We run flight experiments with radio-controlled aircraft that are flown through an on-board camera, and we build the airframes ourselves.
We need an FPV flying wing as our standard test aircraft, one that students can build, fly and repair.

1. We will build 20 a year.
2. The span is 49 inches (1,245 mm), the class in which our flight data are collected. The length stays under 800 mm, so that the aircraft goes into a car in one piece.
3. Ready to fly, with its battery but without camera gear, it weighs no more than 1.6 kg.
4. It carries 180 g of camera gear at the nose, with a clear view ahead, and also flies without it. For stability tests we must be able to shift the balance point in steps of 5 mm or less.
5. It runs on our four-cell lithium polymer packs: 14.8 V, 3,000 mAh, 137 x 44 x 26 mm, 305 g, with an XT60 plug. The drive takes 520 W.
6. It takes our eight-channel 2.4 GHz receiver, 47 x 27 x 14 mm, with two aerials. The motor must stop when the signal is lost.
7. One person launches it by hand. It lands on short, often damp grass, without wheels.
8. It flies level, hands off, at less than 60 km/h, and answers its controls fully up to 110 km/h.
9. It withstands 5 g in manoeuvres, and 30 g at the motor in a hard landing.
10. The battery and receiver come out without tools.
11. This is a cheap aircraft. We will lose some, so cost matters a great deal, and the electrical parts must be easy to replace.

## Design

**A wing made of flat sheets**

Span and mass come first. I aim for 1,400 g. With the leading edge swept 32 degrees and the hinge line 20, the fixed chord runs from 388 mm at the centre to 227 mm at the tips. With elevons, and less a notch for the propeller, that gives 0.42 m². At 1.45 kg the loading is 14.2 N / 0.42 m² = 34 N/m², so a lift coefficient of 0.3 means 13.6 m/s, or 49 km/h. That is slow enough to throw.

For twenty a year a foam mould does not pay. A hot-wired core would give a smoother section, but the bay, servo pockets, spar groove and lead slits would then have to be cut into a curved block. I glue up six flat sheets instead, each routed on its own, so that the hollows are mostly through-cuts. The sheets are 6, 6, 7, 7, 6 and 6 mm, 38 mm in all. The outer two end at half chord and the next two at three quarters, which leaves a 14 mm core at the hinge. The steps cost some drag. Two dowels, 1,120 mm apart, line up the stack.

The foam is extruded polystyrene of 33 kg/m³: about 10.8 litres, or 0.36 kg. Light stock is a condition of the design, because foam of 100 kg/m³ would add 0.7 kg.

A 10 x 8 mm carbon tube lies straight across, 338 mm behind the nose, between the bay and the motor. The bay weakens the middle of the wing, so I let the tube carry all the bending. At 5 g with camera gear, half the lift is 36 N at about 0.28 m, or 10 N·m. Over the tube's 58 mm³ that is about 175 MPa, under a third of the 600 MPa or so that carbon tube bears in bending. The tube is 1,000 mm long. It could not grow much, since a straight tube there meets the swept leading edge at about 530 mm from the centre.

**Getting the balance forward**

The camera needs a clear view, so the propeller goes behind. A propeller in front would help the balance, but it would stand in the picture and meet the ground first. The price of pushing is a heavy tail. The neutral point lies about 270 mm behind the nose, and without ballast the wing balances almost exactly there.

I therefore lay the battery across the very front of the bay. Lengthwise, its middle would sit 46 mm further aft, which moves the balance 46 x 305 / 1,450 = 10 mm and asks for over two more 30 g weights. Five steel weights in the nose bring the balance to 246 mm, a margin of 24 mm or 7% of the mean chord. Near that point each is worth about 4 mm, and ten fit. The camera gear takes the place of the weights, so flying mass hardly changes.

The bay has 31 mm of clear depth over a 4 mm foamed PVC floor, with 16 mm for fingers at each end of the battery. A strap and a hook-and-loop pad hold the pack. The hatch is 1.5 mm ASA, laser-cut, hinged on tape and held by six pairs of magnets. Its tail is bent up 7 degrees to let the motor leads and warm air out. A slot in the belly would let in water from damp grass, so air enters through a scoop in the hatch, ahead of the speed controller: a flap cut on three sides and bent up 18 degrees, which opens about 36 x 8 mm.

**Holding a motor in foam**

A 1,400 rpm/V outrunner turns an 8 x 4.7 inch propeller directly. At 35 A it takes 518 W. I expect 16,300 rpm standing, and so 0.11 x 1.225 x 272² x 0.203⁴ = 17 N of thrust, more than the weight. A fully charged pack would push the current past 35 A, so the throttle's end point is set on a clamp meter, at about 85%. The propeller nut has a left-hand thread, which the propeller's drag tightens.

A plate glued to the rear face would be lighter, but every landing would try to peel it off, and replacing it would tear the foam. I use a piece of 3 mm aluminium angle instead, with its foot under the wing and four M3 bolts up to a laminate plate. The bolts clamp through 25 mm aluminium spacers, so the foam is not crushed. A 30 g landing puts 45 N on the motor, 59 mm behind the rear bolts. That is 2.7 N·m on 65 mm³ of foot, or 41 MPa, well within the 170 MPa or so at which 6063-T6 yields.

**Moving the elevons**

Each elevon is two 7 mm foam sheets, 468 mm long and 63 mm deep, hinged on glass-filament tape. A servo close to the hinge would need the shortest rod, but the core there is 14 mm thick and a 12 mm servo would leave 2 mm. I lay the servo 159 mm ahead, where its case exactly fills the two upper sheets.

At 110 km/h the air's pressure is 572 Pa. With a moment coefficient of 0.27, the moment at full throw is 572 x 0.0286 x 0.063 x 0.27 = 0.28 N·m. The servo stalls at 0.30 N·m, which the 14 mm arm and 18 mm horn turn into 0.39 N·m, and more at the ends of travel. Its steady 0.10 N·m gives only 0.13 N·m at the elevon, so full throw can be reached but not held. The transmitter keeps the trailing edge within 10 mm in flight, about 9 degrees, which needs some 0.08 N·m.

The 2 mm carbon rod sees up to 0.30 / 0.0099 = 30 N with the arm at 45 degrees. Over 158 mm between pins it buckles at about 37 N, taking 120 GPa. That margin is thin, so the rod must be tried at stall, and a thicker one with couplers to suit must replace it if it bows.

Glued-in servos would tear the foam when they are replaced, so each sits unglued in a pocket cut without play, under a strip of filament tape. At stall it lifts one end of its 23 mm case with 0.30 / 0.023 = 13 N. Across the case's 24 mm the tape holds 24 x 0.6 = 14 N even when peeled straight up, taking 0.6 N/mm. That is close too, and the rod also twists the case against soft foam, so it needs a stall test. If the case shifts, the pocket must get a laminate frame.

**Assembly and leads**

The floor and dowels go into the belly sheet, then the next three sheets, the spar and the top two. The motor mount, elevons, servos, rods and fins follow. Servo leads are pressed into slits in the top skin, with their plugs on edge in tight pockets. Neither is glued; a strip of packing tape that peels off covers them. The 5 V regulator gives 3 A, against 2.1 A for the receiver and two stalled servos. The nose weights go in before the equipment, propeller and hatch, and the battery comes out again if their number has to change.

**Check against the needs**

- Volume: met; nothing needs a mould or die.
- Size: met, 1,245 mm over the fins and 717 mm long, of 800 allowed.
- Mass: met. The sum is about 1,450 g, under the limit of 1,600 g but 50 g over my own aim, and 150 g of it is ballast.
- Camera gear and balance: balance met by calculation, mounting still open. With 180 g in place of the weights the wing balances near 242 mm; steps from there are about 4 mm. There is no ready-made mount, so the gear's pod is to be glued on the nose. It isn't in the model yet: it has to be drawn, and its joint to the foam tested at 5 g.
- Battery and power: met, with 518 W at the set end point. The pack has no fuse, and its plug is the only isolator.
- Receiver: met. It fits, and with its failsafe set to low throttle the motor stops when the signal is lost.
- Hand launch: to be tested, on an estimated 17 N against 14 N of weight. With the propeller behind, a running blade would pass the throwing hand, so a switch on the transmitter keeps the motor off until the wing is clear, and the test must show that it flies on from such a throw.
- Landing: missed for the propeller. Its axis is 65 mm above the fins' lower edges and its radius is 101.5 mm, so a blade that stops upright strikes the ground. Fins tall enough to prevent that would be clumsy, and as drawn, propellers will break. It must get a folding propeller, with the speed controller set to brake it and the nut secured with thread lock, because braking loosens a left-hand thread. Still to be worked out is a yoke that fits the M6 stud and lets the blades fold back clear of the spinner nut; thrust and current then have to be measured. The model that follows doesn't have this propeller, and it must be settled before the wing is released. The belly has no air slot for wet grass to reach, but with the scoop the controller's temperature has to be checked at 35 A.
- Level speed: to be tested; I expect 12 to 15 m/s, at most 54 km/h.
- Control at 110 km/h: to be tested, because the moment coefficient is assumed. By calculation the servos reach full throw, but hold it only for moments; the transmitter's 10 mm they can hold, with 0.08 N·m against 0.13. If the measured moment is higher, a stronger servo must go in.
- Loads: the tube and bracket meet 5 g and 30 g by calculation; the glued foam is to be tested.
- Access: met for the battery, to be tested for the receiver. It lifts out of the bay by hand, but its aerials are stuck to the bay's foam walls and must be peeled off before it comes away. If that tears the foam, they need hook-and-loop pads too.
- Cost: not costed; parts and labour have to be priced before release. The sheets are plain, and the electrical parts are common model parts.
- Easy replacement: to be tested for the servos. They, their leads and their plugs lift out once the tapes over them are peeled off, but a stall test has to show that the unglued servos don't shift. The other electrical parts unplug, unscrew or peel off.

design.py (build123d, millimetres) builds the pieces and their assembly, and ends with product, the parts list, where each made piece names the folder of its shop programs. Its other words: bodies: what moves as one, the first standing still; joins: how the copies of a body hold; joints: a tree, each at 0 in the pose drawn; flexible: thin and springy; loops: pins that close a linkage; cables: drawn only; order: each copy with the way it comes from, and how far; show: about six seconds of the product at work; slings: cloth or cord fast to two bodies; in_place: wound, tied or threaded where it sits; yearly: how many are made in a year; spec: the ratings, loads, sizes and flows of such a product; drives: what moves each axis; tools: tool points with their payload; balances: it walks, flies, swims or balances. Part 1 of 2:

FILE: design.py
"""A 49 inch flying wing of six foam layers, with a pusher motor and two elevons.

x runs aft from the nose, y to the right wing, z up from the lower edges of the fins.
"""
from itertools import accumulate
from math import acos, atan, atan2, cos, degrees, dist, hypot, pi, radians, sin, tan

from build123d import *


RIGHT, LEFT = 1, -1
SIDES = (RIGHT, LEFT)

# ---- Wing
SPAN = 1245
SHEET = {1: 6, 2: 6, 3: 7, 4: 7, 5: 6, 6: 6}  # the layers' thicknesses, from the belly up
STEP = {1: 0.5, 2: 0.75, 5: 0.75, 6: 0.5}  # part of the chord at which a layer ends
NOSE_SWEEP, HINGE_SWEEP = 32, 20
ROOT_CHORD = 388  # nose to where the two hinge lines meet
NOSE_ROUND = 32  # depth of the leading edge's half ellipse
REAR, MOUNT_W = 358, 50  # the flat for the motor bracket
TONGUE_W = 124  # layers 1, 2, 5 and 6 run aft as a tongue
NOTCH_X, NOTCH_Y, ELEVON_Y = 388, 165, 172  # the propeller's notch: its front corner, and its side at the hinge
BELLY_END = 280  # layer 1 stops ahead of the bracket's foot
CORNER = 3.5  # inside corners of the routed outlines
SMALL_CORNER = 1.6  # inside corners of the small pockets
DOWEL_D, DOWEL_L, DOWEL_HOLE, DOWEL_SINK = 5, 32, 5.1, 3  # the layers are stacked on a dowel at each tip, blind in layers 1 and 6
DOWELS = [(420, side * 560) for side in SIDES]
SPAR_X, SPAR_D = 338, 10
SPAR_L, SPAR_BORE = 1000, 8
SPAR_GROOVE = 10.2

# ---- Balance. Ready to fly, with glue, covering and leads, the wing weighs 1450 g and balances 246 behind the nose.
# That is 24 ahead of the neutral point, 7% of the mean chord. Each trim weight moves the balance point by 4.
WEIGHTS, WEIGHT_W, WEIGHT_H, WEIGHT_T = 5, 40, 24, 4  # 30 g each
NOOK_X, NOOK_W = 34, 48  # their room in the nose, through layers 2 to 5, is open to the bay and takes ten

# ---- Fins
FIN_T, FIN_H = 7, 120
FIN_NOSE_X, FIN_NOSE_R = 377, 14
FIN_SHOULDER_X, FIN_NOTCH_X, FIN_TAIL_X = 588, 678, 717
FIN_CORNER = 1
TENON, TENON_L, TENON_LEAD, TENON_PLAY = (450, 540), 3, 1, 0.2  # layers 3 and 4 reach into a blind mortise in the fin
RELIEF_W, RELIEF_DEPTH = 8, 4  # room for the cutter at the corners of tenon and mortise
FIN_BEAD = 2  # the fillet of glue between the wing's top and the fin

# ---- Bay
BAY = ((77, 70), (98, 85), (122, 85), (131, 76), (160, 76), (204, 32), (272, 32))  # the right half, from the front; widest for fingers at the battery's ends
BAY_CORNER = 6
FLOOR_T, FLOOR_SINK, FLOOR_PLAY = 4, 3, 0.5
STRAP_X, STRAP_W, STRAP_T = 100, 20, 1.2
STRAP_SLOT_L, STRAP_SLOT_W, STRAP_GROOVE = 26, 4, 1.6

# ---- Hatch
HATCH = ((71, 69), (97, 92), (180, 92), (213, 50), (333, 50))  # the right half, from the front
HATCH_T, HATCH_CORNER, HATCH_RISE = 1.5, 2, 0.2
HATCH_BEND_X, HATCH_BEND_R, HATCH_LIFT = 272, 20, 7  # the tongue rises over the motor leads
SCOOP_X, SCOOP_L, SCOOP_W, SCOOP_CUT, SCOOP_LIFT = 180, 30, 36, 0.5, 18  # a flap cut on three sides and bent up at its rear: air comes in ahead of the speed controller and leaves under the tongue
HATCH_TAPE_W, HATCH_TAPE_L, HATCH_TAPE_T = 24, 104, 0.05  # folded under the front edge, it hinges the hatch and keeps the wind out
MAGNET_D, MAGNET_T, MAGNET_SEAT = 8, 2, 8.2
LEAD_IN = 1  # at the magnets' seats and the spacers' holes
MAGNETS = [(x, side * y) for x, y in ((142, 85), (190, 66), (262, 42)) for side in SIDES]

# ---- Elevons: u is measured aft from the hinge, s along it from the elevon's root
ELEVON_CHORD, ELEVON_L, ELEVON_RAKE = 63, 468, 24
ELEVON_SHEET = 7
REFLEX = 3  # trailing edge up with the servos centred: it trims for level flight at 12 to 15 m/s
RAISED = 6
HINGE_GAP = 1.6
BEVEL = 30  # under the elevon's front edge
TAPE_W, TAPE_T = 50, 0.15
UNDER_TAPE_LAP, UNDER_TAPE_MARGIN = 9, 10  # the fold in the gap takes the rest of the tape's width
JIG_D, JIG_U, JIG_S = 3, 16, (40, 440)  # the two sheets are glued on pins; the hinge tapes cover the holes

# ---- Linkage
ROD_S, ROD_D = 158, 2
SERVO_U, ARM_R, HORN_R = -159, 14, 18
SERVO_THROW = 45  # each way from the centre; in flight the transmitter's rates keep the trailing edge within 10 mm
LAMINATE = 2  # horns and clamp plate
HORN_HEAD, HORN_FRONT, HORN_BACK, HORN_HEEL = 3, 7, 38, 2
HORN_TAB, HORN_TAB_DEPTH, HORN_SLOT = (14, 34), 13, 2.2
BEAD_U, BEAD_L, BEAD_W, BEAD_H = 25, 40, 14, 4.5
PIN_D, PIN_HOLE = 1.6, 1.7
CLEVIS_L, CLEVIS_FORK, CLEVIS_GAP, CLEVIS_LEAF, CLEVIS_H, CLEVIS_D = 24, 16, 2.3, 0.5, 3.6, 3.8  # M2 model clevis
COUPLER_AT, COUPLER_STUD, COUPLER_SLEEVE, COUPLER_D, COUPLER_BORE = 17, 10, 10, 3, 9  # M2 coupler for a 2 mm rod

# ---- Micro servo, 23 x 12 x 31, about its output's axis z
SERVO_L, SERVO_W, SERVO_AXIS = 23, 12, 6
SERVO_UP, SERVO_DOWN = 7, 17  # case above and below the ears
EARS_L, EARS_T, EARS_PITCH, EARS_HOLE = 32, 2.5, 28, 2
COLLAR_D, COLLAR_H, GEAR_COVER_D = 11.6, 4, 5.6
SPLINE_D, SPLINE_H, SPLINE_TEETH = 4.8, 3, 21
ARM_T, ARM_HUB_D, ARM_HUB_H, ARM_TIP_R, ARM_INNER_HOLES = 1.5, 7.2, 3.7, 2.2, (8, 11)
SERVO_LEAD_X = 14  # the lead leaves the case's floor this far ahead of the output
SERVO_PLAY, WELL_W, WELL_END = 0.5, 21, 18  # play round the ears only, as the pocket grips the case; and the well in which the arm swings
SLIT_SWEEP, SLIT_W, SLIT_DEPTH, SLIT_END_Y = 30, 1.5, 5, 58
PLUG_L, PLUG_W, PLUG_T = 14, 7.8, 2.5  # three-pin servo plug
PLUG_PITCH, PLUG_PIN_D, PLUG_PIN_L = 2.54, 0.64, 6
SHROUD_L, SHROUD_W, SHROUD_T, SHROUD_PLAY = 20, 10.5, 4, 0.1  # the JR extension's keyed shroud, which takes that plug
JOINER_Y, JOINER_L, JOINER_W, JOINER_DEPTH = 129, 33, 4, 10.5  # the pocket that grips it, on edge and flush with the wing
SERVO_TAPE_L, SERVO_TAPE_BACK = 60, 14  # over the unglued servo; it ends this far behind the output, just ahead of layer 6's step
LEAD_TAPE_Y = (100, 323)  # over the lead and its plugs, from beside the hatch to the servo's tape

# ---- Motor mount
ANGLE_FOOT, ANGLE_LEG, ANGLE_T = 80, 40, 3  # stock aluminium angle
BOLTS = [(x, side * 17) for x in (288, 320) for side in SIDES]
SPACER_D, SPACER_BORE, SPACER_L, SPACER_HOLE = 6, 3.2, 25, 6.2  # the bolts clamp through these, and the foam stays uncrushed
M3, M3_CLEAR, M3_SINK = 3, 3.4, 6.72
CLAMP_X, CLAMP_L, CLAMP_W, CLAMP_CORNER, CLAMP_PLAY = 304, 46, 48, 4, 0.5
MOTOR_Z = 65
CROSS_T, CROSS_ARM, CROSS_FORK, CROSS_FILLET, SHAFT_ROOM = 3, 10, 8, 2, 9
CROSS_HOLES = [(a * 20, b * 9) for a in SIDES for b in SIDES]

# ---- Outrunner 3530, along its axis z from the mounting face
MOTOR_D, MOTOR_L, BASE_T = 35, 30, 4.5
MOTOR_HOLES = ((12.5, 0), (-12.5, 0), (0, 9.5), (0, -9.5))  # M3, 25 and 19 apart
CAN_FROM, CAN_TO, CAN_WALL = 5, 24, 1.2
BELL_FACE_D, BELL_VENT_D, BELL_VENT_R, BELL_VENTS = 28, 6, 10.5, 6
TUBE_D, TUBE_L = 12, 24  # bearing tube
STATOR_D, STATOR_FROM, STATOR_L, TEETH, POLES, POLE_T = 28, 8, 13, 12, 14, 2
BEARING_D, BEARING_W, BEARING_AT = 9, 4, (1.5, 20)  # 684, shielded
PHASE_D, PHASE_PITCH, LEAD_SLEEVE_AT, LEAD_SLEEVE_L, LEAD_SLEEVE_WALL = 3, 3.2, 2.5, 5, 0.4  # the three leads leave the base side by side, in a shrunk sleeve
SHAFT_D, SHAFT_OUT, SHAFT_FLAT = 4, 10, 0.4

# ---- Propeller, and its adapter: hub and spinner nut
PROP_D, PROP_PITCH, PROP_ANGLE = 203, 119, 23  # 8 x 4.7
PROP_HUB_D, PROP_HUB_T, PROP_BORE = 14, 8, 6.05
BLADE = ((5, 8, 5), (14, 11, 4), (26, 15, 3.4), (42, 18, 2.9), (58, 19, 2.5), (74, 19, 2.1), (88, 18, 1.7), (PROP_D / 2, 14, 1.2))  # radius, chord, thickness
BLADE_ROOT_ANGLE = 36
HUB_D, HUB_L, HUB_GAP, HUB_BORE_L = 13, 6, 0.5, 11
STUD_D, STUD_L, STUD_THREAD = 6, 16, 10  # M6 left-hand, so that the propeller's drag tightens the nut; the stud is plain over the shaft's bore
EDGE = 0.3  # broken edges and lead-ins on the turned pieces
SET_SCREW_L, SET_SCREWS = 4, {0: SHAFT_D / 2 - SHAFT_FLAT, 180: SHAFT_D / 2}  # angle: radius of the tip, on the flat and opposite it
SPINNER_D, SPINNER_L, SPINNER_BARREL, SPINNER_TIP_R = 13, 24, 7, 2.5
SPINNER_THREAD, SPINNER_DRILL_L, TOMMY_D, TOMMY_AT = 11, 13.5, 2.5, 17

# ---- Equipment in the bay
PAD_T, MAT_L, MAT_W = 1.5, 100, 25  # hook-and-loop pads; the battery's bears over 100 N in shear
BATTERY_X, BATTERY_L, BATTERY_W, BATTERY_H, BATTERY_R = 100, 137, 44, 26, 3  # against the bay's front wall; it lifts straight out
BATTERY_LEAD_Y = 63
BALANCE_LEAD_Y, BALANCE_X, BALANCE_Y, BALANCE_PITCH, BALANCE_H = 42, 141, 20, 2.5, 4.2
XT60_X, XT60_Y, XT60_L, XT60_W, XT60_T, XT60_PITCH, XT60_NOSE = 153, 36, 9, 15.6, 8, 7.2, 7
ESC_X, ESC_L, ESC_W, ESC_H, ESC_SLEEVE = 181, 58, 26, 12, 0.4
ESC_BOARD_Z, ESC_PAD_Z, ESC_PAD_PITCH, PCB_T = 2.4, 5.5, 7, 1.6
BULLET_X, BULLET_D, BULLET_L, BULLET_PIN, BULLET_PITCH = 294, 5, 11, 3.5, 5.5
RECEIVER_X, RECEIVER_Y, RECEIVER_L, RECEIVER_W, RECEIVER_H, RECEIVER_WALL = 149, -18, 47, 27, 14, 1.2
CHANNELS, RECEIVER_MOUTH = 8, 7
AERIAL_L, AERIAL_W, AERIAL_T, AERIAL_Z = 40, 10, 1.6, 66
AERIAL_FROM = 10  # they lie on the bay's two slanted walls, square to each other, this far from the walls' rear ends

# ---- Worked out from the sizes above
TIP = SPAN / 2 - FIN_T
STACK = sum(SHEET.values())
MID = FIN_H / 2
UNDER = dict(zip(range(1, 8), accumulate(SHEET.values(), initial=MID - STACK / 2)))  # height of each layer's underside
CORE_TOP, TOP = UNDER[5], UNDER[7]
FLOOR_TOP = UNDER[2] - FLOOR_SINK + FLOOR_T
CLAMP_Z = UNDER[2] + SPACER_L
CLAMP_SINK = UNDER[6] - CLAMP_Z  # depth of its seat in layer 5
SPAR_SINK = SPAR_D - SHEET[4]  # depth of the groove in layer 3
BRACKET_H = TOP - UNDER[2] + ANGLE_T
BRACKET_AXIS = MOTOR_Z - UNDER[2] + ANGLE_T
FOOT_HOLES = [(REAR + ANGLE_T - x, y) for x, y in BOLTS]
MOTOR_X = REAR + ANGLE_T + CROSS_T
HUB_AT = MOTOR_L + HUB_GAP
ARM_Z = SERVO_UP + COLLAR_H + 0.5 + ARM_HUB_H - ARM_T / 2  # the arm's middle plane, on the servo
SERVO_AT = (SERVO_U, SERVO_W / 2)
LINK_L = dist((SERVO_U, SERVO_W / 2 + ARM_R), (-HORN_R * sin(radians(REFLEX)), HORN_R * cos(radians(REFLEX))))
HORN_PIN = (-HORN_R * sin(radians(RAISED)), HORN_R * cos(radians(RAISED)))
ARM_LEAN = degrees(atan2(HORN_PIN[1] - SERVO_AT[1], HORN_PIN[0] - SERVO_U)  # forward from the servo's centre, as the elevons stand
                   + acos((ARM_R ** 2 + dist(SERVO_AT, HORN_PIN) ** 2 - LINK_L ** 2) / (2 * ARM_R * dist(SERVO_AT, HORN_PIN)))) - 90
ARM_PIN = (SERVO_U - ARM_R * sin(radians(ARM_LEAN)), SERVO_AT[1] + ARM_R * cos(radians(ARM_LEAN)))
ROD_AT = COUPLER_AT + COUPLER_STUD + COUPLER_SLEEVE - COUPLER_BORE
STRAP_PITCH = BATTERY_L + STRAP_T
LEAD_Z = TOP - SLIT_DEPTH + 1.6  # the middle core of a servo lead
MAGNET_SINK = 2 * MAGNET_T - HATCH_RISE  # a seat takes the wing's magnet and the hatch's
DOWEL_Z = UNDER[2] - DOWEL_SINK
DOWEL_RISE = DOWEL_Z + DOWEL_L + 0.5 - UNDER[6]  # depth of its hole in layer 6
ON_BASE = (Align.CENTER, Align.CENTER, Align.MIN)


# ---------------------------------------------------------------- The wing's plan

def leading_x(y):
    return abs(y) * tan(radians(NOSE_SWEEP))


def hinge_x(y):
    return ROOT_CHORD + abs(y) * tan(radians(HINGE_SWEEP))


def step_x(y, layer):
    return leading_x(y) + STEP[layer] * (hinge_x(y) - leading_x(y))


def rear_x(y):
    return REAR + (NOTCH_X - REAR) * (abs(y) - MOUNT_W / 2) / (NOTCH_Y - MOUNT_W / 2)


def hinge_frame(side):
    """On the hinge at the elevon's root: x aft and square to the hinge, y along it."""
    return Location((hinge_x(ELEVON_Y), side * ELEVON_Y, CORE_TOP), (0, 0, -side * HINGE_SWEEP)) * Pos(HINGE_GAP / 2, 0, 0)


def spot(side, u, s):
    p = (hinge_frame(side) * Pos(u, side * s, 0)).position
    return p.X, p.Y


def slit_spot(side, y):
    """The point of the servo lead's slit that lies y from the centreline."""
    x0, y0 = spot(RIGHT, SERVO_U - SERVO_LEAD_X, ROD_S - ARM_Z - SERVO_DOWN)
    return x0 + (y - y0) * tan(radians(SLIT_SWEEP)), side * y


def both_halves(half):
    return [*half, *[(x, -y, *r) for x, y, *r in reversed(half) if y]]


def outline(points):
    """A polygon; a corner (x, y, r) is rounded."""
    corners = [p[:2] for p in points]
    if sum(a[0] * b[1] - a[1] * b[0] for a, b in zip(corners, corners[1:] + corners[:1])) < 0:
        corners.reverse()
    with BuildSketch() as shape:
        Polygon(*corners, align=None)
        for x, y, *radius in points:
            if radius:
                fillet(shape.vertices().sort_by_distance((x, y, 0))[0], radius[0])
    return shape.sketch


def tenon():
    """The core's tip, from the front: a tenon with a lead-in, between two reliefs."""
    (front, back), root, end = TENON, TIP - RELIEF_DEPTH, TIP + TENON_L
    return [(front - RELIEF_W, TIP), (front - RELIEF_W, root, CORNER), (front, root, CORNER), (front, end - TENON_LEAD), (front + TENON_LEAD, end),
            (back - TENON_LEAD, end), (back, end - TENON_LEAD), (back, root, CORNER), (back + RELIEF_W, root, CORNER), (back + RELIEF_W, TIP)]


def layer_plan(layer, ahead=0):
    """A layer's outline, with its leading edge moved ahead by that much."""
    half = [(-ahead, 0), (leading_x(TIP) - ahead, TIP)]
    tongue = TONGUE_W / 2
    if layer in STEP:
        half += [(step_x(TIP, layer), TIP), (step_x(tongue, layer), tongue, CORNER)]
    else:
        half += [*tenon(), (hinge_x(TIP), TIP), (hinge_x(ELEVON_Y), ELEVON_Y), (NOTCH_X, NOTCH_Y, CORNER)]
    if layer == 1:
        half += [(BELLY_END, tongue)]
    elif layer in STEP:
        half += [(rear_x(tongue), tongue), (REAR, MOUNT_W / 2, CORNER)]
    else:
        half += [(REAR, MOUNT_W / 2, CORNER)]
    return outline(both_halves(half))


def bay_plan(with_nook=False, with_mount=False):
    """The bay; with_nook adds the trim weights' room ahead of it, with_mount the room over the clamp plate."""
    half = [(x, y, BAY_CORNER) for x, y in BAY]
    if with_nook:
        half[:0] = [(NOOK_X, NOOK_W / 2, CORNER), (BAY[0][0], NOOK_W / 2, CORNER)]
    if with_mount:
        y = CLAMP_W / 2 + CLAMP_PLAY
        half[-1] = (*BAY[-1], CORNER)
        half += [(BAY[-1][0], y, CORNER), (CLAMP_X + CLAMP_L / 2 + CLAMP_PLAY, y, CLAMP_CORNER)]
    return outline(both_halves(half))


def servo_pocket_plan(side):
    """The servo lies on its side with its output aft and outboard: case, ears and the arm's well. The case has no play."""
    front, back = SERVO_AXIS - SERVO_L, SERVO_AXIS
    ear = (EARS_L - SERVO_L) / 2 + 2 * SERVO_PLAY
    low, ear_low, ear_high, high = -SERVO_DOWN, -SERVO_PLAY, EARS_T + SERVO_PLAY, SERVO_UP
    r = SMALL_CORNER
    corners = [(front, low), (back, low), (back, ear_low), (back + ear, ear_low, r), (back + ear, ear_high, r), (back, ear_high),
               (back, high), (WELL_W / 2, high, r), (WELL_W / 2, WELL_END, r), (-WELL_W / 2, WELL_END, r), (-WELL_W / 2, high),
               (front, high), (front, ear_high), (front - ear, ear_high, r), (front - ear, ear_low, r), (front, ear_low)]
    with BuildSketch() as pocket:
        add(outline([(*spot(side, SERVO_U + u, ROD_S - ARM_Z + z), *radius) for u, z, *radius in corners]))
        with Locations(*[spot(side, SERVO_U + u, ROD_S - ARM_Z + z) for u, z in ((front, low), (back, low), (front, high))]):
            Circle(r)  # room for the cutter at the case's square corners
    return pocket.sketch


def slit_ends(side):
    """From inside the bay to inside the servo's pocket."""
    return slit_spot(side, SLIT_END_Y), slit_spot(side, spot(RIGHT, SERVO_U - SERVO_LEAD_X, ROD_S - ARM_Z - SERVO_DOWN + 2)[1])


def slit_frame(side, y):
    """On the slit: x points along it toward the servo."""
    return Location((*slit_spot(side, y), 0), (0, 0, side * (90 - SLIT_SWEEP)))


def shaped_sheet(layer):
    """A layer's outline with its share of the rounded leading edge and the dowels' holes; z = 0 is its underside."""
    with BuildPart() as sheet:
        extrude(layer_plan(layer, ahead=5), amount=SHEET[layer])
        for side in SIDES:
            sweep = radians(side * NOSE_SWEEP)
            with BuildSketch(Plane((0, 0, MID - UNDER[layer]), x_dir=(cos(sweep), -sin(sweep), 0), z_dir=(sin(sweep), cos(sweep), 0))):
                Rectangle(2 * NOSE_ROUND, 2 * STACK)
                with Locations((NOSE_ROUND, 0)):
                    Ellipse(NOSE_ROUND, STACK / 2, mode=Mode.SUBTRACT)
            extrude(amount=SPAN, both=True, mode=Mode.SUBTRACT)
        low, high = max(DOWEL_Z - UNDER[layer], 0), DOWEL_RISE if layer == 6 else SHEET[layer]
        with Locations(*[(x, y, low) for x, y in DOWELS]):
            Cylinder(DOWEL_HOLE / 2, high - low, align=ON_BASE, mode=Mode.SUBTRACT)
    return sheet.part


# ---------------------------------------------------------------- Airframe

def make_layer_1():
    with BuildPart() as layer:
        add(shaped_sheet(1))
        extrude(bay_plan().moved(Pos(0, 0, SHEET[1] - FLOOR_SINK)), amount=FLOOR_SINK, mode=Mode.SUBTRACT)  # seat of the bay floor
    return layer.part


def make_layer_2():
    with BuildPart() as layer:
        add(shaped_sheet(2))
        extrude(bay_plan(with_nook=True), amount=SHEET[2], mode=Mode.SUBTRACT)
        with Locations(*BOLTS):
            Hole(SPACER_HOLE / 2)
    return layer.part


def spar_groove_plan():
    with BuildSketch() as groove:
        with Locations((SPAR_X, 0)):
            SlotCenterToCenter(SPAR_L, SPAR_GROOVE, rotation=90)
    return groove.sketch


def make_layer_3():
    with BuildPart() as layer:
        add(shaped_sheet(3))
        extrude(bay_plan(with_nook=True), amount=SHEET[3], mode=Mode.SUBTRACT)
        extrude(spar_groove_plan().moved(Pos(0, 0, SHEET[3] - SPAR_SINK)), amount=SPAR_SINK, mode=Mode.SUBTRACT)
        with Locations(*BOLTS):
            Hole(SPACER_HOLE / 2)
    return layer.part


def make_layer_4():
    with BuildPart() as layer:
        add(shaped_sheet(4))
        extrude(bay_plan(with_nook=True), amount=SHEET[4], mode=Mode.SUBTRACT)
        extrude(spar_groove_plan(), amount=SHEET[4], mode=Mode.SUBTRACT)
        with Locations(*BOLTS):
            Hole(SPACER_HOLE / 2)
    return layer.part


def clamp_seat_plan():
    """It opens into the bay, for the motor leads"""
    front, back = BAY[-1][0] - 2 * CLAMP_CORNER, CLAMP_X + CLAMP_L / 2 + CLAMP_PLAY
    with BuildSketch() as seat:
        with Locations(((front + back) / 2, 0)):
            RectangleRounded(back - front, CLAMP_W + 2 * CLAMP_PLAY, CLAMP_CORNER)
    return seat.sketch


def make_layer_5():
    with BuildPart() as layer:
        add(shaped_sheet(5))
        extrude(bay_plan(with_nook=True), amount=SHEET[5], mode=Mode.SUBTRACT)
        extrude(clamp_seat_plan().moved(Pos(0, 0, SHEET[5])), amount=-CLAMP_SINK, mode=Mode.SUBTRACT)
        for side in SIDES:
            extrude(servo_pocket_plan(side), amount=SHEET[5], mode=Mode.SUBTRACT)
            extrude(joiner_pocket_plan(side).moved(Pos(0, 0, SHEET[5])), amount=SHEET[6] - JOINER_DEPTH, mode=Mode.SUBTRACT)
        with Locations(*[(x, y, SHEET[5] - CLAMP_SINK) for x, y in BOLTS]):
            CounterSinkHole(SPACER_HOLE / 2, SPACER_HOLE / 2 + LEAD_IN, counter_sink_angle=90)
    return layer.part


def joiner_pocket_plan(side):
    with BuildSketch() as pocket:
        with Locations(slit_frame(side, JOINER_Y)):
            RectangleRounded(JOINER_L, JOINER_W, SMALL_CORNER)
    return pocket.sketch


def slit_plan(side):
    with BuildSketch() as slit:
        SlotArc(Edge.make_line(*slit_ends(side)), SLIT_W)
    return slit.sketch


def make_layer_6():
    with BuildPart() as layer:
        add(shaped_sheet(6))
        extrude(bay_plan(with_mount=True), amount=SHEET[6], mode=Mode.SUBTRACT)
        for side in SIDES:
            extrude(servo_pocket_plan(side), amount=SHEET[6], mode=Mode.SUBTRACT)
            extrude(slit_plan(side).moved(Pos(0, 0, SHEET[6])), amount=SLIT_DEPTH, dir=(0, 0, -1), mode=Mode.SUBTRACT)
            extrude(joiner_pocket_plan(side), amount=SHEET[6], mode=Mode.SUBTRACT)
        with Locations(*[(x, y, SHEET[6]) for x, y in MAGNETS]):
            Hole(MAGNET_SEAT / 2, MAGNET_SINK)
        chamfer(layer.edges(Select.LAST).filter_by(GeomType.CIRCLE).group_by(Axis.Z)[-1], LEAD_IN)
    return layer.part


def make_dowel():
    with BuildPart() as dowel:
        Cylinder(DOWEL_D / 2, DOWEL_L, align=ON_BASE)
        chamfer(dowel.edges().filter_by(GeomType.CIRCLE), 0.8)
    return dowel.part


def make_trim_weight():
    """It stands across the nose, with its adhesive face forward at x = 0."""
    with BuildPart() as weight:
        Box(WEIGHT_T, WEIGHT_W, WEIGHT_H, align=(Align.MIN, Align.CENTER, Align.MIN))
        fillet(weight.edges().filter_by(Axis.X), 2)
    return weight.part


def make_spar():
    with BuildPart() as spar:
        Cylinder(SPAR_D / 2, SPAR_L)
        Hole(SPAR_BORE / 2)
    return spar.part


def mortise_plan():
    """For the core's tenon, with the cutter's reliefs above and below its ends"""
    front, back, high = TENON[0] - TENON_PLAY, TENON[1] + TENON_PLAY, SHEET[4] + TENON_PLAY
    top = high + RELIEF_DEPTH
    return outline(both_halves([(front, top, CORNER), (front + RELIEF_W, top, CORNER), (front + RELIEF_W, high),
                                (back - RELIEF_W, high), (back - RELIEF_W, top, CORNER), (back, top, CORNER)]))


def make_fin():
    """Flat: x as on the wing, y up from the wing's middle plane; z = 0 lies on the tip."""
    centre = FIN_NOSE_X + FIN_NOSE_R
    run = FIN_SHOULDER_X - centre
    slope = atan2(FIN_H / 2, run) - atan2(FIN_NOSE_R, (run ** 2 + (FIN_H / 2) ** 2 - FIN_NOSE_R ** 2) ** 0.5)
    half = [(centre - FIN_NOSE_R / sin(slope), 0, FIN_NOSE_R), (FIN_SHOULDER_X, FIN_H / 2, FIN_CORNER), (FIN_TAIL_X, FIN_H / 2, FIN_CORNER), (FIN_NOTCH_X, 0, CORNER)]
    with BuildPart() as fin:
        extrude(outline(both_halves(half)), amount=FIN_T)
        extrude(mortise_plan(), amount=TENON_L + TENON_PLAY, mode=Mode.SUBTRACT)
    return fin.part


def make_right_fin_bead():
    """It runs down the steps to the hinge; y = 0 lies on the fin."""
    front, back = leading_x(TIP) + NOSE_ROUND / cos(radians(NOSE_SWEEP)), hinge_x(TIP) - FIN_BEAD
    stairs = [(front, TOP), (step_x(TIP, 6), TOP), (step_x(TIP, 6), UNDER[6]), (step_x(TIP, 5), UNDER[6]), (step_x(TIP, 5), CORE_TOP), (back, CORE_TOP)]
    with BuildPart() as bead:
        for inboard, high in ((0, FIN_BEAD), (FIN_BEAD, 0.3)):
            with BuildSketch(Plane.XZ.offset(inboard)):
                Polygon(*stairs, *[(x + high * (front < x < back), z + high) for x, z in reversed(stairs)], align=None)
        loft(ruled=True)
    return bead.part


def make_left_fin_bead():
    with BuildPart() as bead:
        add(mirror(make_right_fin_bead(), Plane.XZ, mode=Mode.PRIVATE))
    return bead.part


def make_bay_floor():
    with BuildPart() as floor:
        with BuildSketch():
            add(bay_plan())
            offset(amount=-FLOOR_PLAY)
            with Locations(*[(STRAP_X, side * STRAP_PITCH / 2) for side in SIDES]):
                SlotOverall(STRAP_SLOT_L, STRAP_SLOT_W, mode=Mode.SUBTRACT)
        extrude(amount=FLOOR_T)
        extrude(strap_groove_plan(), amount=STRAP_GROOVE, mode=Mode.SUBTRACT)
    return floor.part


def strap_groove_plan():
    with BuildSketch() as groove:
        with Locations((STRAP_X, 0)):
            RectangleRounded(STRAP_SLOT_L, STRAP_PITCH + STRAP_SLOT_W, STRAP_SLOT_W / 2)
    return groove.sketch


def hatch_plan():
    return outline(both_halves([(x, y, HATCH_CORNER) for x, y in HATCH]))


def make_hatch():
    front, back = HATCH[0][0] - 5, HATCH[-1][0] + 5
    with BuildPart() as hatch:
        with BuildSketch(Plane.XZ):
            with BuildLine():
                FilletPolyline((front, HATCH_T / 2), (HATCH_BEND_X, HATCH_T / 2), (back, HATCH_T / 2 + (back - HATCH_BEND_X) * tan(radians(HATCH_LIFT))), radius=HATCH_BEND_R + HATCH_T / 2)
                offset(amount=HATCH_T / 2)
            make_face()
        extrude(amount=2 * HATCH[1][1], both=True)
        extrude(hatch_plan(), amount=STACK, both=True, mode=Mode.INTERSECT)
        with Locations((SCOOP_X, 0, 0)):
            Box(SCOOP_L + SCOOP_CUT, SCOOP_W + 2 * SCOOP_CUT, 4 * HATCH_T, align=(Align.MAX, Align.CENTER, Align.CENTER), mode=Mode.SUBTRACT)
        with Locations(Location((SCOOP_X, 0, 0), (0, SCOOP_LIFT, 0))):
            Box(SCOOP_L, SCOOP_W, HATCH_T, align=(Align.MAX, Align.CENTER, Align.MIN))
    return hatch.part


def make_hatch_tape():
    """Folded at x = 0: one leaf sticks under the hatch, the other on the ledge and down the bay's front wall"""
    leaf, ledge, t = HATCH_TAPE_W / 2, BAY[0][0] - HATCH[0][0], HATCH_TAPE_T
    with BuildPart() as tape:
        with BuildSketch(Plane.XZ):
            Polygon((0, 0), (ledge, 0), (ledge, ledge - leaf), (ledge + t, ledge - leaf), (ledge + t, t), (t, t),
                    (t, HATCH_RISE - t), (leaf, HATCH_RISE - t), (leaf, HATCH_RISE), (0, HATCH_RISE), align=None)
        extrude(amount=HATCH_TAPE_L / 2, both=True)
    return tape.part


def make_magnet():
    with BuildPart() as magnet:
        Cylinder(MAGNET_D / 2, MAGNET_T, align=ON_BASE)
        chamfer(magnet.edges().filter_by(GeomType.CIRCLE), 0.15)
    return magnet.part


# ---------------------------------------------------------------- Elevons

def elevon_plan(side, front):
    """In the hinge's frame, from u = front to the trailing edge."""
    rake = tan(radians(ELEVON_RAKE))
    return outline([(u, side * s) for u, s in ((front, front * rake), (ELEVON_CHORD, ELEVON_CHORD * rake), (ELEVON_CHORD, ELEVON_L), (front, ELEVON_L))])


def bevel_u(depth):
    return HINGE_GAP / 2 + depth * tan(radians(BEVEL))


def elevon_sheet(depth):
    """One of the right elevon's two sheets, whose top lies that far under the hinge; z = 0 is its underside."""
    with BuildPart() as sheet:
        extrude(elevon_plan(RIGHT, 0), amount=ELEVON_SHEET)
        with BuildSketch(Plane.XZ):
            Polygon((-1, 0), (bevel_u(depth + ELEVON_SHEET), 0), (bevel_u(depth), ELEVON_SHEET), (-1, ELEVON_SHEET), align=None)
        extrude(amount=2 * ELEVON_L, both=True, mode=Mode.SUBTRACT)
        with BuildSketch():
            with Locations((sum(HORN_TAB) / 2, ROD_S)):
                SlotCenterToCenter(HORN_TAB[1] - HORN_TAB[0], HORN_SLOT)
            with Locations(*[(JIG_U, s) for s in JIG_S]):
                Circle(JIG_D / 2)
        extrude(amount=ELEVON_SHEET, mode=Mode.SUBTRACT)
    return sheet.part


def make_right_elevon_top():
    return elevon_sheet(0)


def make_right_elevon_bottom():
    return elevon_sheet(ELEVON_SHEET)


def make_left_elevon_top():
    with BuildPart() as sheet:
        add(mirror(make_right_elevon_top(), Plane.XZ, mode=Mode.PRIVATE))
    return sheet.part


def make_left_elevon_bottom():
    with BuildPart() as sheet:
        add(mirror(make_right_elevon_bottom(), Plane.XZ, mode=Mode.PRIVATE))
    return sheet.part


def raised(u, z):
    """A point of the elevon's section, as the elevon stands."""
    a = radians(RAISED)
    return u * cos(a) - z * sin(a), u * sin(a) + z * cos(a)


def make_right_hinge_tape():
    """On top of wing and elevon, trimmed to their ends and slit for the horn."""
    half, notch = TAPE_W / 2, radians(HINGE_SWEEP) + atan2(ELEVON_Y - NOTCH_Y, hinge_x(ELEVON_Y) - NOTCH_X)
    with BuildPart() as tape:
        with BuildSketch(Plane.XZ):
            Polygon((-half, 0), (0, 0), raised(half, 0), raised(half, TAPE_T), (0, TAPE_T), (-half, TAPE_T), align=None)
        extrude(amount=2 * ELEVON_L, both=True)
        trim = [(-TAPE_W, -TAPE_W * tan(notch) + 1), (0, 1), (TAPE_W, TAPE_W * tan(radians(ELEVON_RAKE)) + 1), (TAPE_W, ELEVON_L), (0, ELEVON_L), (-TAPE_W, ELEVON_L - TAPE_W * tan(radians(HINGE_SWEEP)))]
        extrude(outline(trim), amount=TAPE_W, both=True, mode=Mode.INTERSECT)
        with Locations((HORN_FRONT - 1, ROD_S, 0)):
            Box(TAPE_W, HORN_SLOT, TAPE_W, align=(Align.MIN, Align.CENTER, Align.CENTER), mode=Mode.SUBTRACT)
    return tape.part


def make_left_hinge_tape():
    with BuildPart() as tape:
        add(mirror(make_right_hinge_tape(), Plane.XZ, mode=Mode.PRIVATE))
    return tape.part


def make_under_tape():
    """Folded from under the wing up into the gap, and down the elevon's bevel"""
    edge, low, t = HINGE_GAP / 2, -2 * ELEVON_SHEET, TAPE_T
    heel, slant = bevel_u(-low), t / cos(radians(BEVEL))
    stuck = [(-edge - UNDER_TAPE_LAP, low), (-edge, low), (-edge, 0), (0, 0), raised(edge, 0), raised(heel, low), raised(heel + UNDER_TAPE_LAP, low)]
    free = [raised(heel + UNDER_TAPE_LAP, low - t), raised(bevel_u(t - low) - slant, low - t), raised(bevel_u(t) - slant, -t), (t - edge, -t), (t - edge, low - t), (-edge - UNDER_TAPE_LAP, low - t)]
    with BuildPart() as tape:
        with BuildSketch(Plane.XZ):
            Polygon(*reversed(stuck + free), align=None)
        extrude(amount=ELEVON_L / 2 - UNDER_TAPE_MARGIN, both=True)
    return tape.part


def make_horn():
    """Flat: x aft from the hinge, y up from the elevon's top."""
    front, back = HORN_TAB
    touches = []  # where the front edge and the spine meet the round head
    for (x, y), way in (((HORN_FRONT, 0), -1), ((HORN_BACK, HORN_HEEL), 1)):
        angle = atan2(y - HORN_R, x) + way * acos(HORN_HEAD / hypot(x, y - HORN_R))
        touches.append((HORN_HEAD * cos(angle), HORN_R + HORN_HEAD * sin(angle)))
    with BuildPart() as horn:
        with BuildSketch():
            with BuildLine():
                Polyline(touches[0], (HORN_FRONT, 0), (front, 0), (front, -HORN_TAB_DEPTH), (back, -HORN_TAB_DEPTH), (back, 0), (HORN_BACK, 0), (HORN_BACK, HORN_HEEL), touches[1])
                ThreePointArc(touches[1], (0, HORN_R + HORN_HEAD), touches[0])
            make_face()
            with Locations((0, HORN_R)):
                Circle(PIN_HOLE / 2, mode=Mode.SUBTRACT)
        extrude(amount=LAMINATE)
        chamfer(horn.edges().filter_by(Axis.Z).group_by(Axis.Y)[0], 1)  # lead-in of the tab
    return horn.part


def make_glue_bead():
    """The amber fillet round the horn, in the elevon's frame."""
    with BuildPart() as bead:
        for height, size in ((0, 1), (0.6, 0.8), (1, 0.4)):
            with BuildSketch(Plane.XY.offset(height * BEAD_H)):
                with Locations((BEAD_U, 0)):
                    Ellipse(BEAD_L / 2 * (size + 1) / 2, BEAD_W / 2 * size)
        loft()
        Box(TAPE_W, TAPE_W, 2 * TAPE_T, mode=Mode.SUBTRACT)  # it laps onto the hinge tape
        with Locations(Location((0, LAMINATE / 2, 0), (90, 0, 0))):
            add(make_horn(), mode=Mode.SUBTRACT)
    return bead.part


# ---------------------------------------------------------------- Servos and pushrods

def make_servo_case():
    middle = SERVO_AXIS - SERVO_L / 2
    with BuildPart() as case:
        with Locations((middle, 0, -SERVO_DOWN)):
            Box(SERVO_L, SERVO_W, SERVO_UP + SERVO_DOWN, align=ON_BASE)
        fillet(case.edges().filter_by(Axis.Z), 0.6)
        for z in (SERVO_UP / 2, 4 - SERVO_DOWN):  # seams between gear cover, middle and floor
            with BuildSketch(Plane.XY.offset(z)):
                with Locations((middle, 0)):
                    Rectangle(SERVO_L + 1, SERVO_W + 1)
                    Rectangle(SERVO_L - 0.5, SERVO_W - 0.5, mode=Mode.SUBTRACT)
            extrude(amount=0.25, mode=Mode.SUBTRACT)
        with BuildSketch():
            with Locations((middle, 0)):
                RectangleRounded(EARS_L, SERVO_W, 1)
                with GridLocations(EARS_PITCH, 0, 2, 1):
                    Circle(EARS_HOLE / 2, mode=Mode.SUBTRACT)
        extrude(amount=EARS_T)
        with Locations((0, 0, SERVO_UP)):
            Cylinder(COLLAR_D / 2, COLLAR_H, align=ON_BASE)
        with Locations((-COLLAR_D / 2 - 0.8, 0, SERVO_UP)):
            Cylinder(GEAR_COVER_D / 2, COLLAR_H, align=ON_BASE)
        with Locations((0, 0, SERVO_UP + COLLAR_H)):
            Hole(SPLINE_D / 2 + 0.05, COLLAR_H)  # the output's bush
    return case.part


def make_servo_output():
    with BuildPart() as output:
        with Locations((0, 0, SERVO_UP)):
            Cylinder(SPLINE_D / 2, COLLAR_H + SPLINE_H, align=ON_BASE)
        with Locations((0, 0, SERVO_UP + COLLAR_H + 0.4)):
            with PolarLocations(SPLINE_D / 2, SPLINE_TEETH):
                Box(0.5, 0.3, SPLINE_H, align=ON_BASE, mode=Mode.SUBTRACT)
    return output.part


def make_servo_arm():
    """On the 21-tooth spline, pointing along y, with the head of its screw."""
    top = ARM_Z + ARM_T / 2
    with BuildPart() as arm:
        with Locations((0, 0, top - ARM_HUB_H)):
            Cylinder(ARM_HUB_D / 2, ARM_HUB_H, align=ON_BASE)
        with BuildSketch(Plane.XY.offset(top - ARM_T)):
            Polygon((-ARM_TIP_R - 0.6, 0), (ARM_TIP_R + 0.6, 0), (ARM_TIP_R, ARM_R), (-ARM_TIP_R, ARM_R), align=None)
            with Locations((0, ARM_R)):
                Circle(ARM_TIP_R)
                Circle(PIN_HOLE / 2, mode=Mode.SUBTRACT)
            with Locations(*[(0, r) for r in ARM_INNER_HOLES]):
                Circle(0.5, mode=Mode.SUBTRACT)
        extrude(amount=ARM_T)
        with Locations((0, 0, SERVO_UP + COLLAR_H)):
            Cylinder(SPLINE_D / 2, SPLINE_H, align=ON_BASE, mode=Mode.SUBTRACT)
        with Locations((0, 0, top)):
            Cylinder(1.8, 1, align=ON_BASE)
        with Locations((0, 0, top + 1)):
            Box(2.4, 0.5, 1.2, mode=Mode.SUBTRACT)
            Box(0.5, 2.4, 1.2, mode=Mode.SUBTRACT)
    return arm.part


def make_servo_tape():
    """Flat over the servo, whose case is flush with the wing's top."""
    with BuildPart() as tape:
        Box(SERVO_TAPE_L, TAPE_W, TAPE_T, align=ON_BASE)
    return tape.part


def make_lead_tape():
    """Flat over the servo lead's slit, which runs along x."""
    with BuildPart() as tape:
        Box((LEAD_TAPE_Y[1] - LEAD_TAPE_Y[0]) / cos(radians(SLIT_SWEEP)), HATCH_TAPE_W, HATCH_TAPE_T, align=ON_BASE)
    return tape.part


def make_clevis():
    """Two spring leaves and a pin along y at the origin; the M2 barrel lies along x."""
    with BuildPart() as clevis:
        with BuildSketch(Plane.XZ):
            with Locations(((CLEVIS_FORK + 2) / 2, 0)):
                SlotCenterToCenter(CLEVIS_FORK + 2, CLEVIS_H)
        extrude(amount=CLEVIS_GAP / 2 + CLEVIS_LEAF, both=True)
        Box(2 * CLEVIS_FORK, CLEVIS_GAP, 2 * CLEVIS_H, mode=Mode.SUBTRACT)
        with BuildSketch(Plane.YZ.offset(CLEVIS_FORK)):
            Circle(CLEVIS_D / 2)
        extrude(amount=CLEVIS_L - CLEVIS_FORK)
        with BuildSketch(Plane.YZ.offset(CLEVIS_FORK)):
            Circle(ROD_D / 2)
        extrude(amount=CLEVIS_L - CLEVIS_FORK, mode=Mode.SUBTRACT)
        Cylinder(PIN_D / 2, CLEVIS_GAP + 2 * CLEVIS_LEAF + 0.6, rotation=(90, 0, 0))
    return clevis.part


def make_coupler():
    """An M2 stud from z = 0, and a sleeve for the rod."""
    with BuildPart() as coupler:
        Cylinder(ROD_D / 2, COUPLER_STUD, align=ON_BASE)
        with Locations((0, 0, COUPLER_STUD)):
            Cylinder(COUPLER_D / 2, COUPLER_SLEEVE, align=ON_BASE)
        with Locations((0, 0, COUPLER_STUD + COUPLER_SLEEVE)):
            CounterSinkHole(ROD_D / 2 + 0.03, ROD_D / 2 + 0.25, COUPLER_BORE, 90)
    return coupler.part


def make_clevis_nut():
    """ISO 4032 M2; it locks the rod's length"""
    with BuildPart() as nut:
        with BuildSketch():
            RegularPolygon(2, 6, major_radius=False, rotation=30)
            Circle(ROD_D / 2, mode=Mode.SUBTRACT)
        extrude(amount=1.6)
    return nut.part


def make_pushrod():
    with BuildPart() as rod:
        Cylinder(ROD_D / 2, LINK_L - 2 * ROD_AT, align=ON_BASE)
    return rod.part


# ---------------------------------------------------------------- Motor mount

def make_motor_bracket():
    """The origin is the middle of the angle's outer corner; the foot lies along x."""
    with BuildPart() as bracket:
        with BuildSketch(Plane.XZ):
            Rectangle(ANGLE_FOOT, ANGLE_T, align=Align.MIN)
            Rectangle(ANGLE_T, BRACKET_H, align=Align.MIN)
        extrude(amount=MOUNT_W / 2, both=True)
        with BuildSketch():
            with Locations(*FOOT_HOLES):
                Circle(M3_CLEAR / 2)
        extrude(amount=ANGLE_T, mode=Mode.SUBTRACT)
        with BuildSketch(Plane.YZ):
            with Locations((0, BRACKET_AXIS)):
                Circle(SHAFT_ROOM / 2)
                with Locations(*CROSS_HOLES):
                    Circle(M3 / 2)
        extrude(amount=ANGLE_T, mode=Mode.SUBTRACT)
    return bracket.part


def make_spacer():
    with BuildPart() as spacer:
        Cylinder(SPACER_D / 2, SPACER_L, align=ON_BASE)
        chamfer(spacer.edges().filter_by(GeomType.CIRCLE), EDGE)
        Hole(SPACER_BORE / 2)
    return spacer.part


def make_clamp_plate():
    with BuildPart() as plate:
        with BuildSketch():
            RectangleRounded(CLAMP_L, CLAMP_W, CLAMP_CORNER)
            with Locations(*[(x - CLAMP_X, y) for x, y in BOLTS]):
                Circle(M3_CLEAR / 2, mode=Mode.SUBTRACT)
        extrude(amount=LAMINATE)
    return plate.part


def make_cross_mount():
    """z = 0 is the motor's side; the countersinks face the bracket. The base's four air inlets lie open between its arms."""
    (long, _), _, (_, short), _ = MOTOR_HOLES
    with BuildPart() as cross:
        with BuildSketch() as plan:
            Rectangle(2 * long, CROSS_ARM)
            SlotCenterToCenter(2 * short, CROSS_ARM, rotation=90)
            for x, y in CROSS_HOLES:  # the long arms fork to the bracket's screws
                root = long if x > 0 else -long
                SlotCenterPoint(((x + root) / 2, y / 2), (x, y), CROSS_FORK)
            fillet([v for v in plan.vertices() if abs(v.Y) < CROSS_ARM / 2 + 0.01 and min(abs(abs(v.X) - CROSS_ARM / 2), abs(v.Y)) < 0.01], CROSS_FILLET)
            Circle(SHAFT_ROOM / 2, mode=Mode.SUBTRACT)
            with Locations(*CROSS_HOLES):
                Circle(M3_CLEAR / 2, mode=Mode.SUBTRACT)
        extrude(amount=CROSS_T)
        with Locations(*[(x, y, CROSS_T) for x, y in MOTOR_HOLES]):  # the 19 and 25 mm pattern of 35 mm outrunners
            CounterSinkHole(M3_CLEAR / 2, M3_SINK / 2, counter_sink_angle=90)
    return cross.part


def button_screw(length):
    """ISO 7380 M3"""
    with BuildPart() as screw:
        with BuildSketch(Plane.XZ):
            with BuildLine():
                Polyline((1.15, 1.65), (0, 1.65), (0, -length), (1.15, -length), (M3 / 2, 0.35 - length), (M3 / 2, 0), (2.85, 0), (2.85, 0.25))
                RadiusArc((2.85, 0.25), (1.15, 1.65), -3)
            make_face()
        revolve(axis=Axis.Z)
        with BuildSketch(Plane.XY.offset(1.65)):
            RegularPolygon(1, 6, major_radius=False)
        extrude(amount=-1.1, mode=Mode.SUBTRACT)
    return screw.part


def make_bracket_bolt():
    return button_screw(35)


def make_cross_screw():
    return button_screw(6)


def make_motor_screw():
    """ISO 10642 M3 x 6"""
    with BuildPart() as screw:
        with BuildSketch(Plane.XZ):
            Polygon((0, 0), (0, -6), (1.2, -6), (M3 / 2, -5.7), (M3 / 2, (M3 - M3_SINK) / 2), (M3_SINK / 2, 0), align=None)
        revolve(axis=Axis.Z)
        with BuildSketch():
            RegularPolygon(1, 6, major_radius=False)
        extrude(amount=-1.3, mode=Mode.SUBTRACT)
    return screw.part


def make_lock_nut():
    """ISO 10511 M3"""
    with BuildPart() as nut:
        with BuildSketch():
            RegularPolygon(2.75, 6, major_radius=False)
        extrude(amount=2.4)
        with Locations((0, 0, 2.4)):
            Cone(2.6, 2.2, 1.6, align=ON_BASE)
        Hole(M3 / 2)
    return nut.part


def make_set_screw():
    """ISO 4026 M3 x 4"""
    with BuildPart() as screw:
        Cylinder(M3 / 2, SET_SCREW_L, align=(Align.CENTER, Align.CENTER, Align.MAX))
        chamfer(screw.edges().sort_by(Axis.Z)[0], 0.35)
        with BuildSketch():
            RegularPolygon(0.75, 6, major_radius=False)
        extrude(amount=-1.5, mode=Mode.SUBTRACT)
    return screw.part


# ---------------------------------------------------------------- Motor and propeller

def make_motor_base():
    with BuildPart() as base:
        Cylinder(MOTOR_D / 2, BASE_T, align=ON_BASE)
        chamfer(base.edges().sort_by(Axis.Z)[0], 1)
        Cylinder(TUBE_D / 2, TUBE_L, align=ON_BASE)
        Hole(SHAFT_D / 2 + 1.5)
        Cylinder(BEARING_D / 2, BEARING_AT[0] + BEARING_W, align=ON_BASE, mode=Mode.SUBTRACT)
        with Locations((0, 0, TUBE_L)):
            Hole(BEARING_D / 2, TUBE_L - BEARING_AT[1])
        with BuildSketch():
            with Locations(*MOTOR_HOLES):
                Circle(M3 / 2)
            with PolarLocations(BELL_VENT_R + 1, 4, 45):
                Circle(BELL_VENT_D / 2)
        extrude(amount=BASE_T, mode=Mode.SUBTRACT)
    return base.part


def make_motor_stator():
    """Twelve laminated teeth, each with its coil."""
    with BuildPart() as stator:
        with Locations((0, 0, STATOR_FROM)):
            Cylinder(STATOR_D / 2, STATOR_L, align=ON_BASE)
        with Locations((0, 0, STATOR_FROM - 2.5)):
            Cylinder(STATOR_D / 2 - 1.2, STATOR_L + 5, align=ON_BASE)
        with PolarLocations(STATOR_D / 2, TEETH):
            Box(STATOR_D - TUBE_D - 4, 1.2, 2 * MOTOR_L, mode=Mode.SUBTRACT)
        Hole(TUBE_D / 2)
    return stator.part


def make_motor_bearing():
    with BuildPart() as bearing:
        Cylinder(BEARING_D / 2, BEARING_W, align=ON_BASE)
        Hole(SHAFT_D / 2 + 0.02)
        for z in (0, BEARING_W):  # the shields lie below the rings' faces
            with BuildSketch(Plane.XY.offset(z)):
                Circle(BEARING_D / 2 - 0.7)
                Circle(SHAFT_D / 2 + 0.8, mode=Mode.SUBTRACT)
            extrude(amount=0.3, both=True, mode=Mode.SUBTRACT)
    return bearing.part


def make_motor_can():
    """The steel ring with its fourteen magnets."""
    inside = MOTOR_D / 2 - CAN_WALL
    with BuildPart() as can:
        with BuildSketch(Plane.XY.offset(CAN_FROM)):
            Circle(MOTOR_D / 2)
            Circle(inside, mode=Mode.SUBTRACT)
        extrude(amount=CAN_TO - CAN_FROM)
        with BuildSketch(Plane.XY.offset(STATOR_FROM)):
            with PolarLocations(inside - POLE_T, POLES):
                Rectangle(POLE_T + CAN_WALL / 2, 5, align=(Align.MIN, Align.CENTER))
        extrude(amount=STATOR_L)
    return can.part


def make_motor_end_bell():
    with BuildPart() as bell:
        with BuildSketch(Plane.XZ):
            inside = MOTOR_D / 2 - CAN_WALL
            Polygon((SHAFT_D / 2, TUBE_L + 0.1), (SHAFT_D / 2 + 0.8, TUBE_L + 0.1), (TUBE_D / 2, MOTOR_L - 3), (inside - 3, MOTOR_L - 3), (inside - 1, CAN_TO),
                    (inside - 1, CAN_TO - 2), (inside, CAN_TO - 2), (inside, CAN_TO), (MOTOR_D / 2, CAN_TO), (MOTOR_D / 2, CAN_TO + 2.5), (BELL_FACE_D / 2, MOTOR_L), (SHAFT_D / 2, MOTOR_L), align=None)
        revolve(axis=Axis.Z)
        with PolarLocations(BELL_VENT_R, BELL_VENTS):
            Hole(BELL_VENT_D / 2)
    return bell.part


def make_motor_shaft():
    """Driven through the bell for pushing, with its clip at the base and a flat for the hub."""
    with BuildPart() as shaft:
        with Locations((0, 0, 0.2)):
            Cylinder(SHAFT_D / 2 - 0.01, MOTOR_L + SHAFT_OUT - 0.2, align=ON_BASE)
        chamfer(shaft.edges().sort_by(Axis.Z)[-1], EDGE)
        with Locations((0, 0, BEARING_AT[0] - 0.65)):
            Cylinder(3.5, 0.6, align=ON_BASE)
        with Locations((SHAFT_D / 2, 0, HUB_AT)):
            Box(2 * SHAFT_FLAT, SHAFT_D, SHAFT_OUT, align=ON_BASE, mode=Mode.SUBTRACT)
    return shaft.part

def make_lead_sleeve():
    with BuildPart() as sleeve:
        with BuildSketch():
            SlotCenterToCenter(2 * PHASE_PITCH, PHASE_PITCH + 2 * LEAD_SLEEVE_WALL)
            SlotCenterToCenter(2 * PHASE_PITCH, PHASE_PITCH, mode=Mode.SUBTRACT)
        extrude(amount=LEAD_SLEEVE_L)
    return sleeve.part


def drill_point(d):
    return d / 2 / tan(radians(59))


def make_propeller_hub():
    """z = 0 faces the motor; the propeller seats on the shoulder, round the M6 stud."""
    r, stud, bore, end = HUB_D / 2, STUD_D / 2, SHAFT_D / 2, HUB_L + STUD_L
    with BuildPart() as hub:
        with BuildSketch(Plane.XZ):
            Polygon((bore + EDGE, 0), (r - EDGE, 0), (r, EDGE), (r, HUB_L - EDGE), (r - EDGE, HUB_L), (stud, HUB_L), (stud, end - 2 * EDGE), (stud - 2 * EDGE, end), (0, end),
                    (0, HUB_BORE_L + drill_point(SHAFT_D)), (bore, HUB_BORE_L), (bore, EDGE), align=None)
        revolve(axis=Axis.Z)
        for angle in SET_SCREWS:
            with Locations(Rot(0, 0, angle) * Location((r, 0, HUB_L / 2), (0, 90, 0))):
                Hole(M3 / 2, r)
    return hub.part


def spinner_profile():
    """The barrel's end as (radius, z), the ogive's radius, and the point (radius, z) where the round nose begins."""
    r, run, drop = SPINNER_D / 2, SPINNER_L - SPINNER_TIP_R - SPINNER_BARREL, SPINNER_D / 2 - SPINNER_TIP_R
    ogive = (run ** 2 + r ** 2 - SPINNER_TIP_R ** 2) / (2 * drop)
    lean = atan2(run, ogive - r)
    blend = (SPINNER_TIP_R * cos(lean), SPINNER_L - SPINNER_TIP_R * (1 - sin(lean)))
    return (r, SPINNER_BARREL), ogive, blend


def make_spinner_nut():
    shoulder, ogive, blend = spinner_profile()
    r, core = SPINNER_D / 2, STUD_D - 1
    with BuildPart() as nut:
        with BuildSketch(Plane.XZ):
            with BuildLine():
                Polyline((0, SPINNER_L), (0, SPINNER_DRILL_L + drill_point(core)), (core / 2, SPINNER_DRILL_L), (core / 2, SPINNER_THREAD), (STUD_D / 2, SPINNER_THREAD),
                         (STUD_D / 2, EDGE), (STUD_D / 2 + EDGE, 0), (r - EDGE, 0), (r, EDGE), shoulder)
                RadiusArc(shoulder, blend, -ogive)
                RadiusArc(blend, (0, SPINNER_L), -SPINNER_TIP_R)
            make_face()
        revolve(axis=Axis.Z)
        with Locations((0, 0, TOMMY_AT)):  # for the bar that tightens it
            Cylinder(TOMMY_D / 2, SPINNER_D, rotation=(90, 0, 0), mode=Mode.SUBTRACT)
    return nut.part


def make_propeller():
    """z = 0 faces forward; it turns clockwise, seen from behind."""
    with BuildPart() as blade:
        for radius, chord, thick in BLADE:
            angle = min(BLADE_ROOT_ANGLE, degrees(atan(PROP_PITCH / (2 * pi * radius))))
            with BuildSketch(Plane.YZ.offset(radius).shift_origin((radius, 0, PROP_HUB_T / 2)).rotated((angle, 0, 0))):
                with BuildLine():
                    nose, tail = (-chord / 2, 0), (chord / 2, 0)
                    Spline(tail, (0.15 * chord, -0.55 * thick), (-0.25 * chord, -0.65 * thick), nose, (-0.25 * chord, 0.3 * thick), (0.15 * chord, 0.25 * thick), (chord / 2, 0.3))
                    Line((chord / 2, 0.3), tail)
                make_face()
        loft()
    with BuildPart() as propeller:
        Cylinder(PROP_HUB_D / 2, PROP_HUB_T, align=ON_BASE)
        with PolarLocations(0, 2):
            add(blade.part)
        Hole(PROP_BORE / 2)
    return propeller.part


# ---------------------------------------------------------------- Equipment

def make_battery():
    """Four pouch cells in a shrunk sleeve, lying along y."""
    with BuildPart() as battery:
        Box(BATTERY_W, BATTERY_L, BATTERY_H, align=ON_BASE)
        fillet(battery.edges(), BATTERY_R)
    return battery.part


def make_battery_strap():
    """Round the battery's length and through the floor; z = 0 is the floor's top."""
    low, high = STRAP_GROOVE - FLOOR_T, PAD_T + BATTERY_H
    with BuildPart() as strap:
        with BuildSketch(Plane.YZ) as loop:
            with Locations((0, (low + high) / 2)):
                Rectangle(BATTERY_L + 2 * STRAP_T, high - low + 2 * STRAP_T)
            fillet(loop.vertices().group_by(Axis.Y)[-1], BATTERY_R + STRAP_T)
            fillet(loop.vertices().group_by(Axis.Y)[0], STRAP_T + 0.5)
            offset(amount=-STRAP_T, mode=Mode.SUBTRACT)
        extrude(amount=STRAP_W / 2, both=True)
    return strap.part


def pad(length, width, thickness):
    with BuildPart() as patch:
        with BuildSketch():
            RectangleRounded(length, width, 2)
        extrude(amount=thickness)
    return patch.part


def make_battery_pad():
    return pad(MAT_W, MAT_L, PAD_T)


def make_equipment_pad():
    return pad(RECEIVER_L - 7, RECEIVER_W - 7, PAD_T)


def xt60_section(inset):
    """Two corners are cut off, so that it fits one way only."""
    w, t, key = XT60_W / 2 - inset, XT60_T / 2 - inset, 2.4 - inset / 2
    return outline([(-t, -w), (t, -w), (t, w - key), (t - key, w), (key - t, w), (-t, w - key)])


def make_battery_socket():
    """XT60 on the battery's leads; it mates along -z at z = 0."""
    with BuildPart() as socket:
        extrude(xt60_section(0), amount=XT60_L)
        extrude(xt60_section(1), amount=-XT60_NOSE)
        with Locations(*[(0, side * XT60_PITCH / 2, -XT60_NOSE) for side in SIDES]):
            Cylinder(BULLET_PIN / 2, XT60_NOSE, align=ON_BASE, mode=Mode.SUBTRACT)
    return socket.part


def make_controller_plug():
    """XT60 on the speed controller's leads."""
    with BuildPart() as plug:
        extrude(xt60_section(0), amount=-XT60_L - XT60_NOSE)
        extrude(xt60_section(1), amount=-XT60_NOSE, mode=Mode.SUBTRACT)
        with Locations(*[(0, side * XT60_PITCH / 2, -XT60_NOSE) for side in SIDES]):
            Cylinder(BULLET_PIN / 2, XT60_NOSE - 1, align=ON_BASE)
    return plug.part


def make_balance_plug():
    """JST-XH, five poles; its lead enters at x = 0."""
    with BuildPart() as plug:
        Box(7.5, 13.2, BALANCE_H, align=(Align.MIN, Align.CENTER, Align.MIN))
        with Locations(*[(3, side * 5, BALANCE_H) for side in SIDES]):
            Box(6, 1, 0.8, align=ON_BASE)
        with Locations(*[(7.5, k * BALANCE_PITCH, BALANCE_H / 2) for k in range(-2, 3)]):
            Box(8, 1, 1, mode=Mode.SUBTRACT)
    return plug.part


def make_controller_board():
    """From x = 0: battery pads, two capacitors, six rows of transistors, motor pads; the regulator lies underneath."""
    top = ESC_BOARD_Z + PCB_T
    with BuildPart() as board:
        with Locations((ESC_L / 2, 0, ESC_BOARD_Z)):
            Box(ESC_L, ESC_W - 2 * ESC_SLEEVE, PCB_T, align=ON_BASE)
        with Locations(*[(x, k * ESC_PAD_PITCH, top) for x in (2, ESC_L - 2) for k in (-1, 0, 1)]):
            Box(4, 4, 2 * (ESC_PAD_Z - top), align=ON_BASE)
        with Locations(*[(12, side * 4.5, top + 3.6) for side in SIDES]):
            Cylinder(3.8, 12, rotation=(0, 90, 0))
        with Locations((37, 0, top)):
            with GridLocations(5.5, 7.5, 6, 3):
                Box(4.6, 6, 1.2, align=ON_BASE)
        with Locations((18, 0, ESC_SLEEVE), (40, 0, ESC_SLEEVE)):
            Box(12, 12, ESC_BOARD_Z - ESC_SLEEVE, align=ON_BASE)
    return board.part


def make_controller_heat_sink():
    low = ESC_BOARD_Z + PCB_T + 1.2
    with BuildPart() as sink:
        with Locations((37, 0, low)):
            Box(33, ESC_W - 4, ESC_H - ESC_SLEEVE - low, align=ON_BASE)
        with Locations((37, 0, low + 2)):
            with GridLocations(0, 4, 1, 5):
                Box(33, 2.4, ESC_H, align=ON_BASE, mode=Mode.SUBTRACT)
    return sink.part
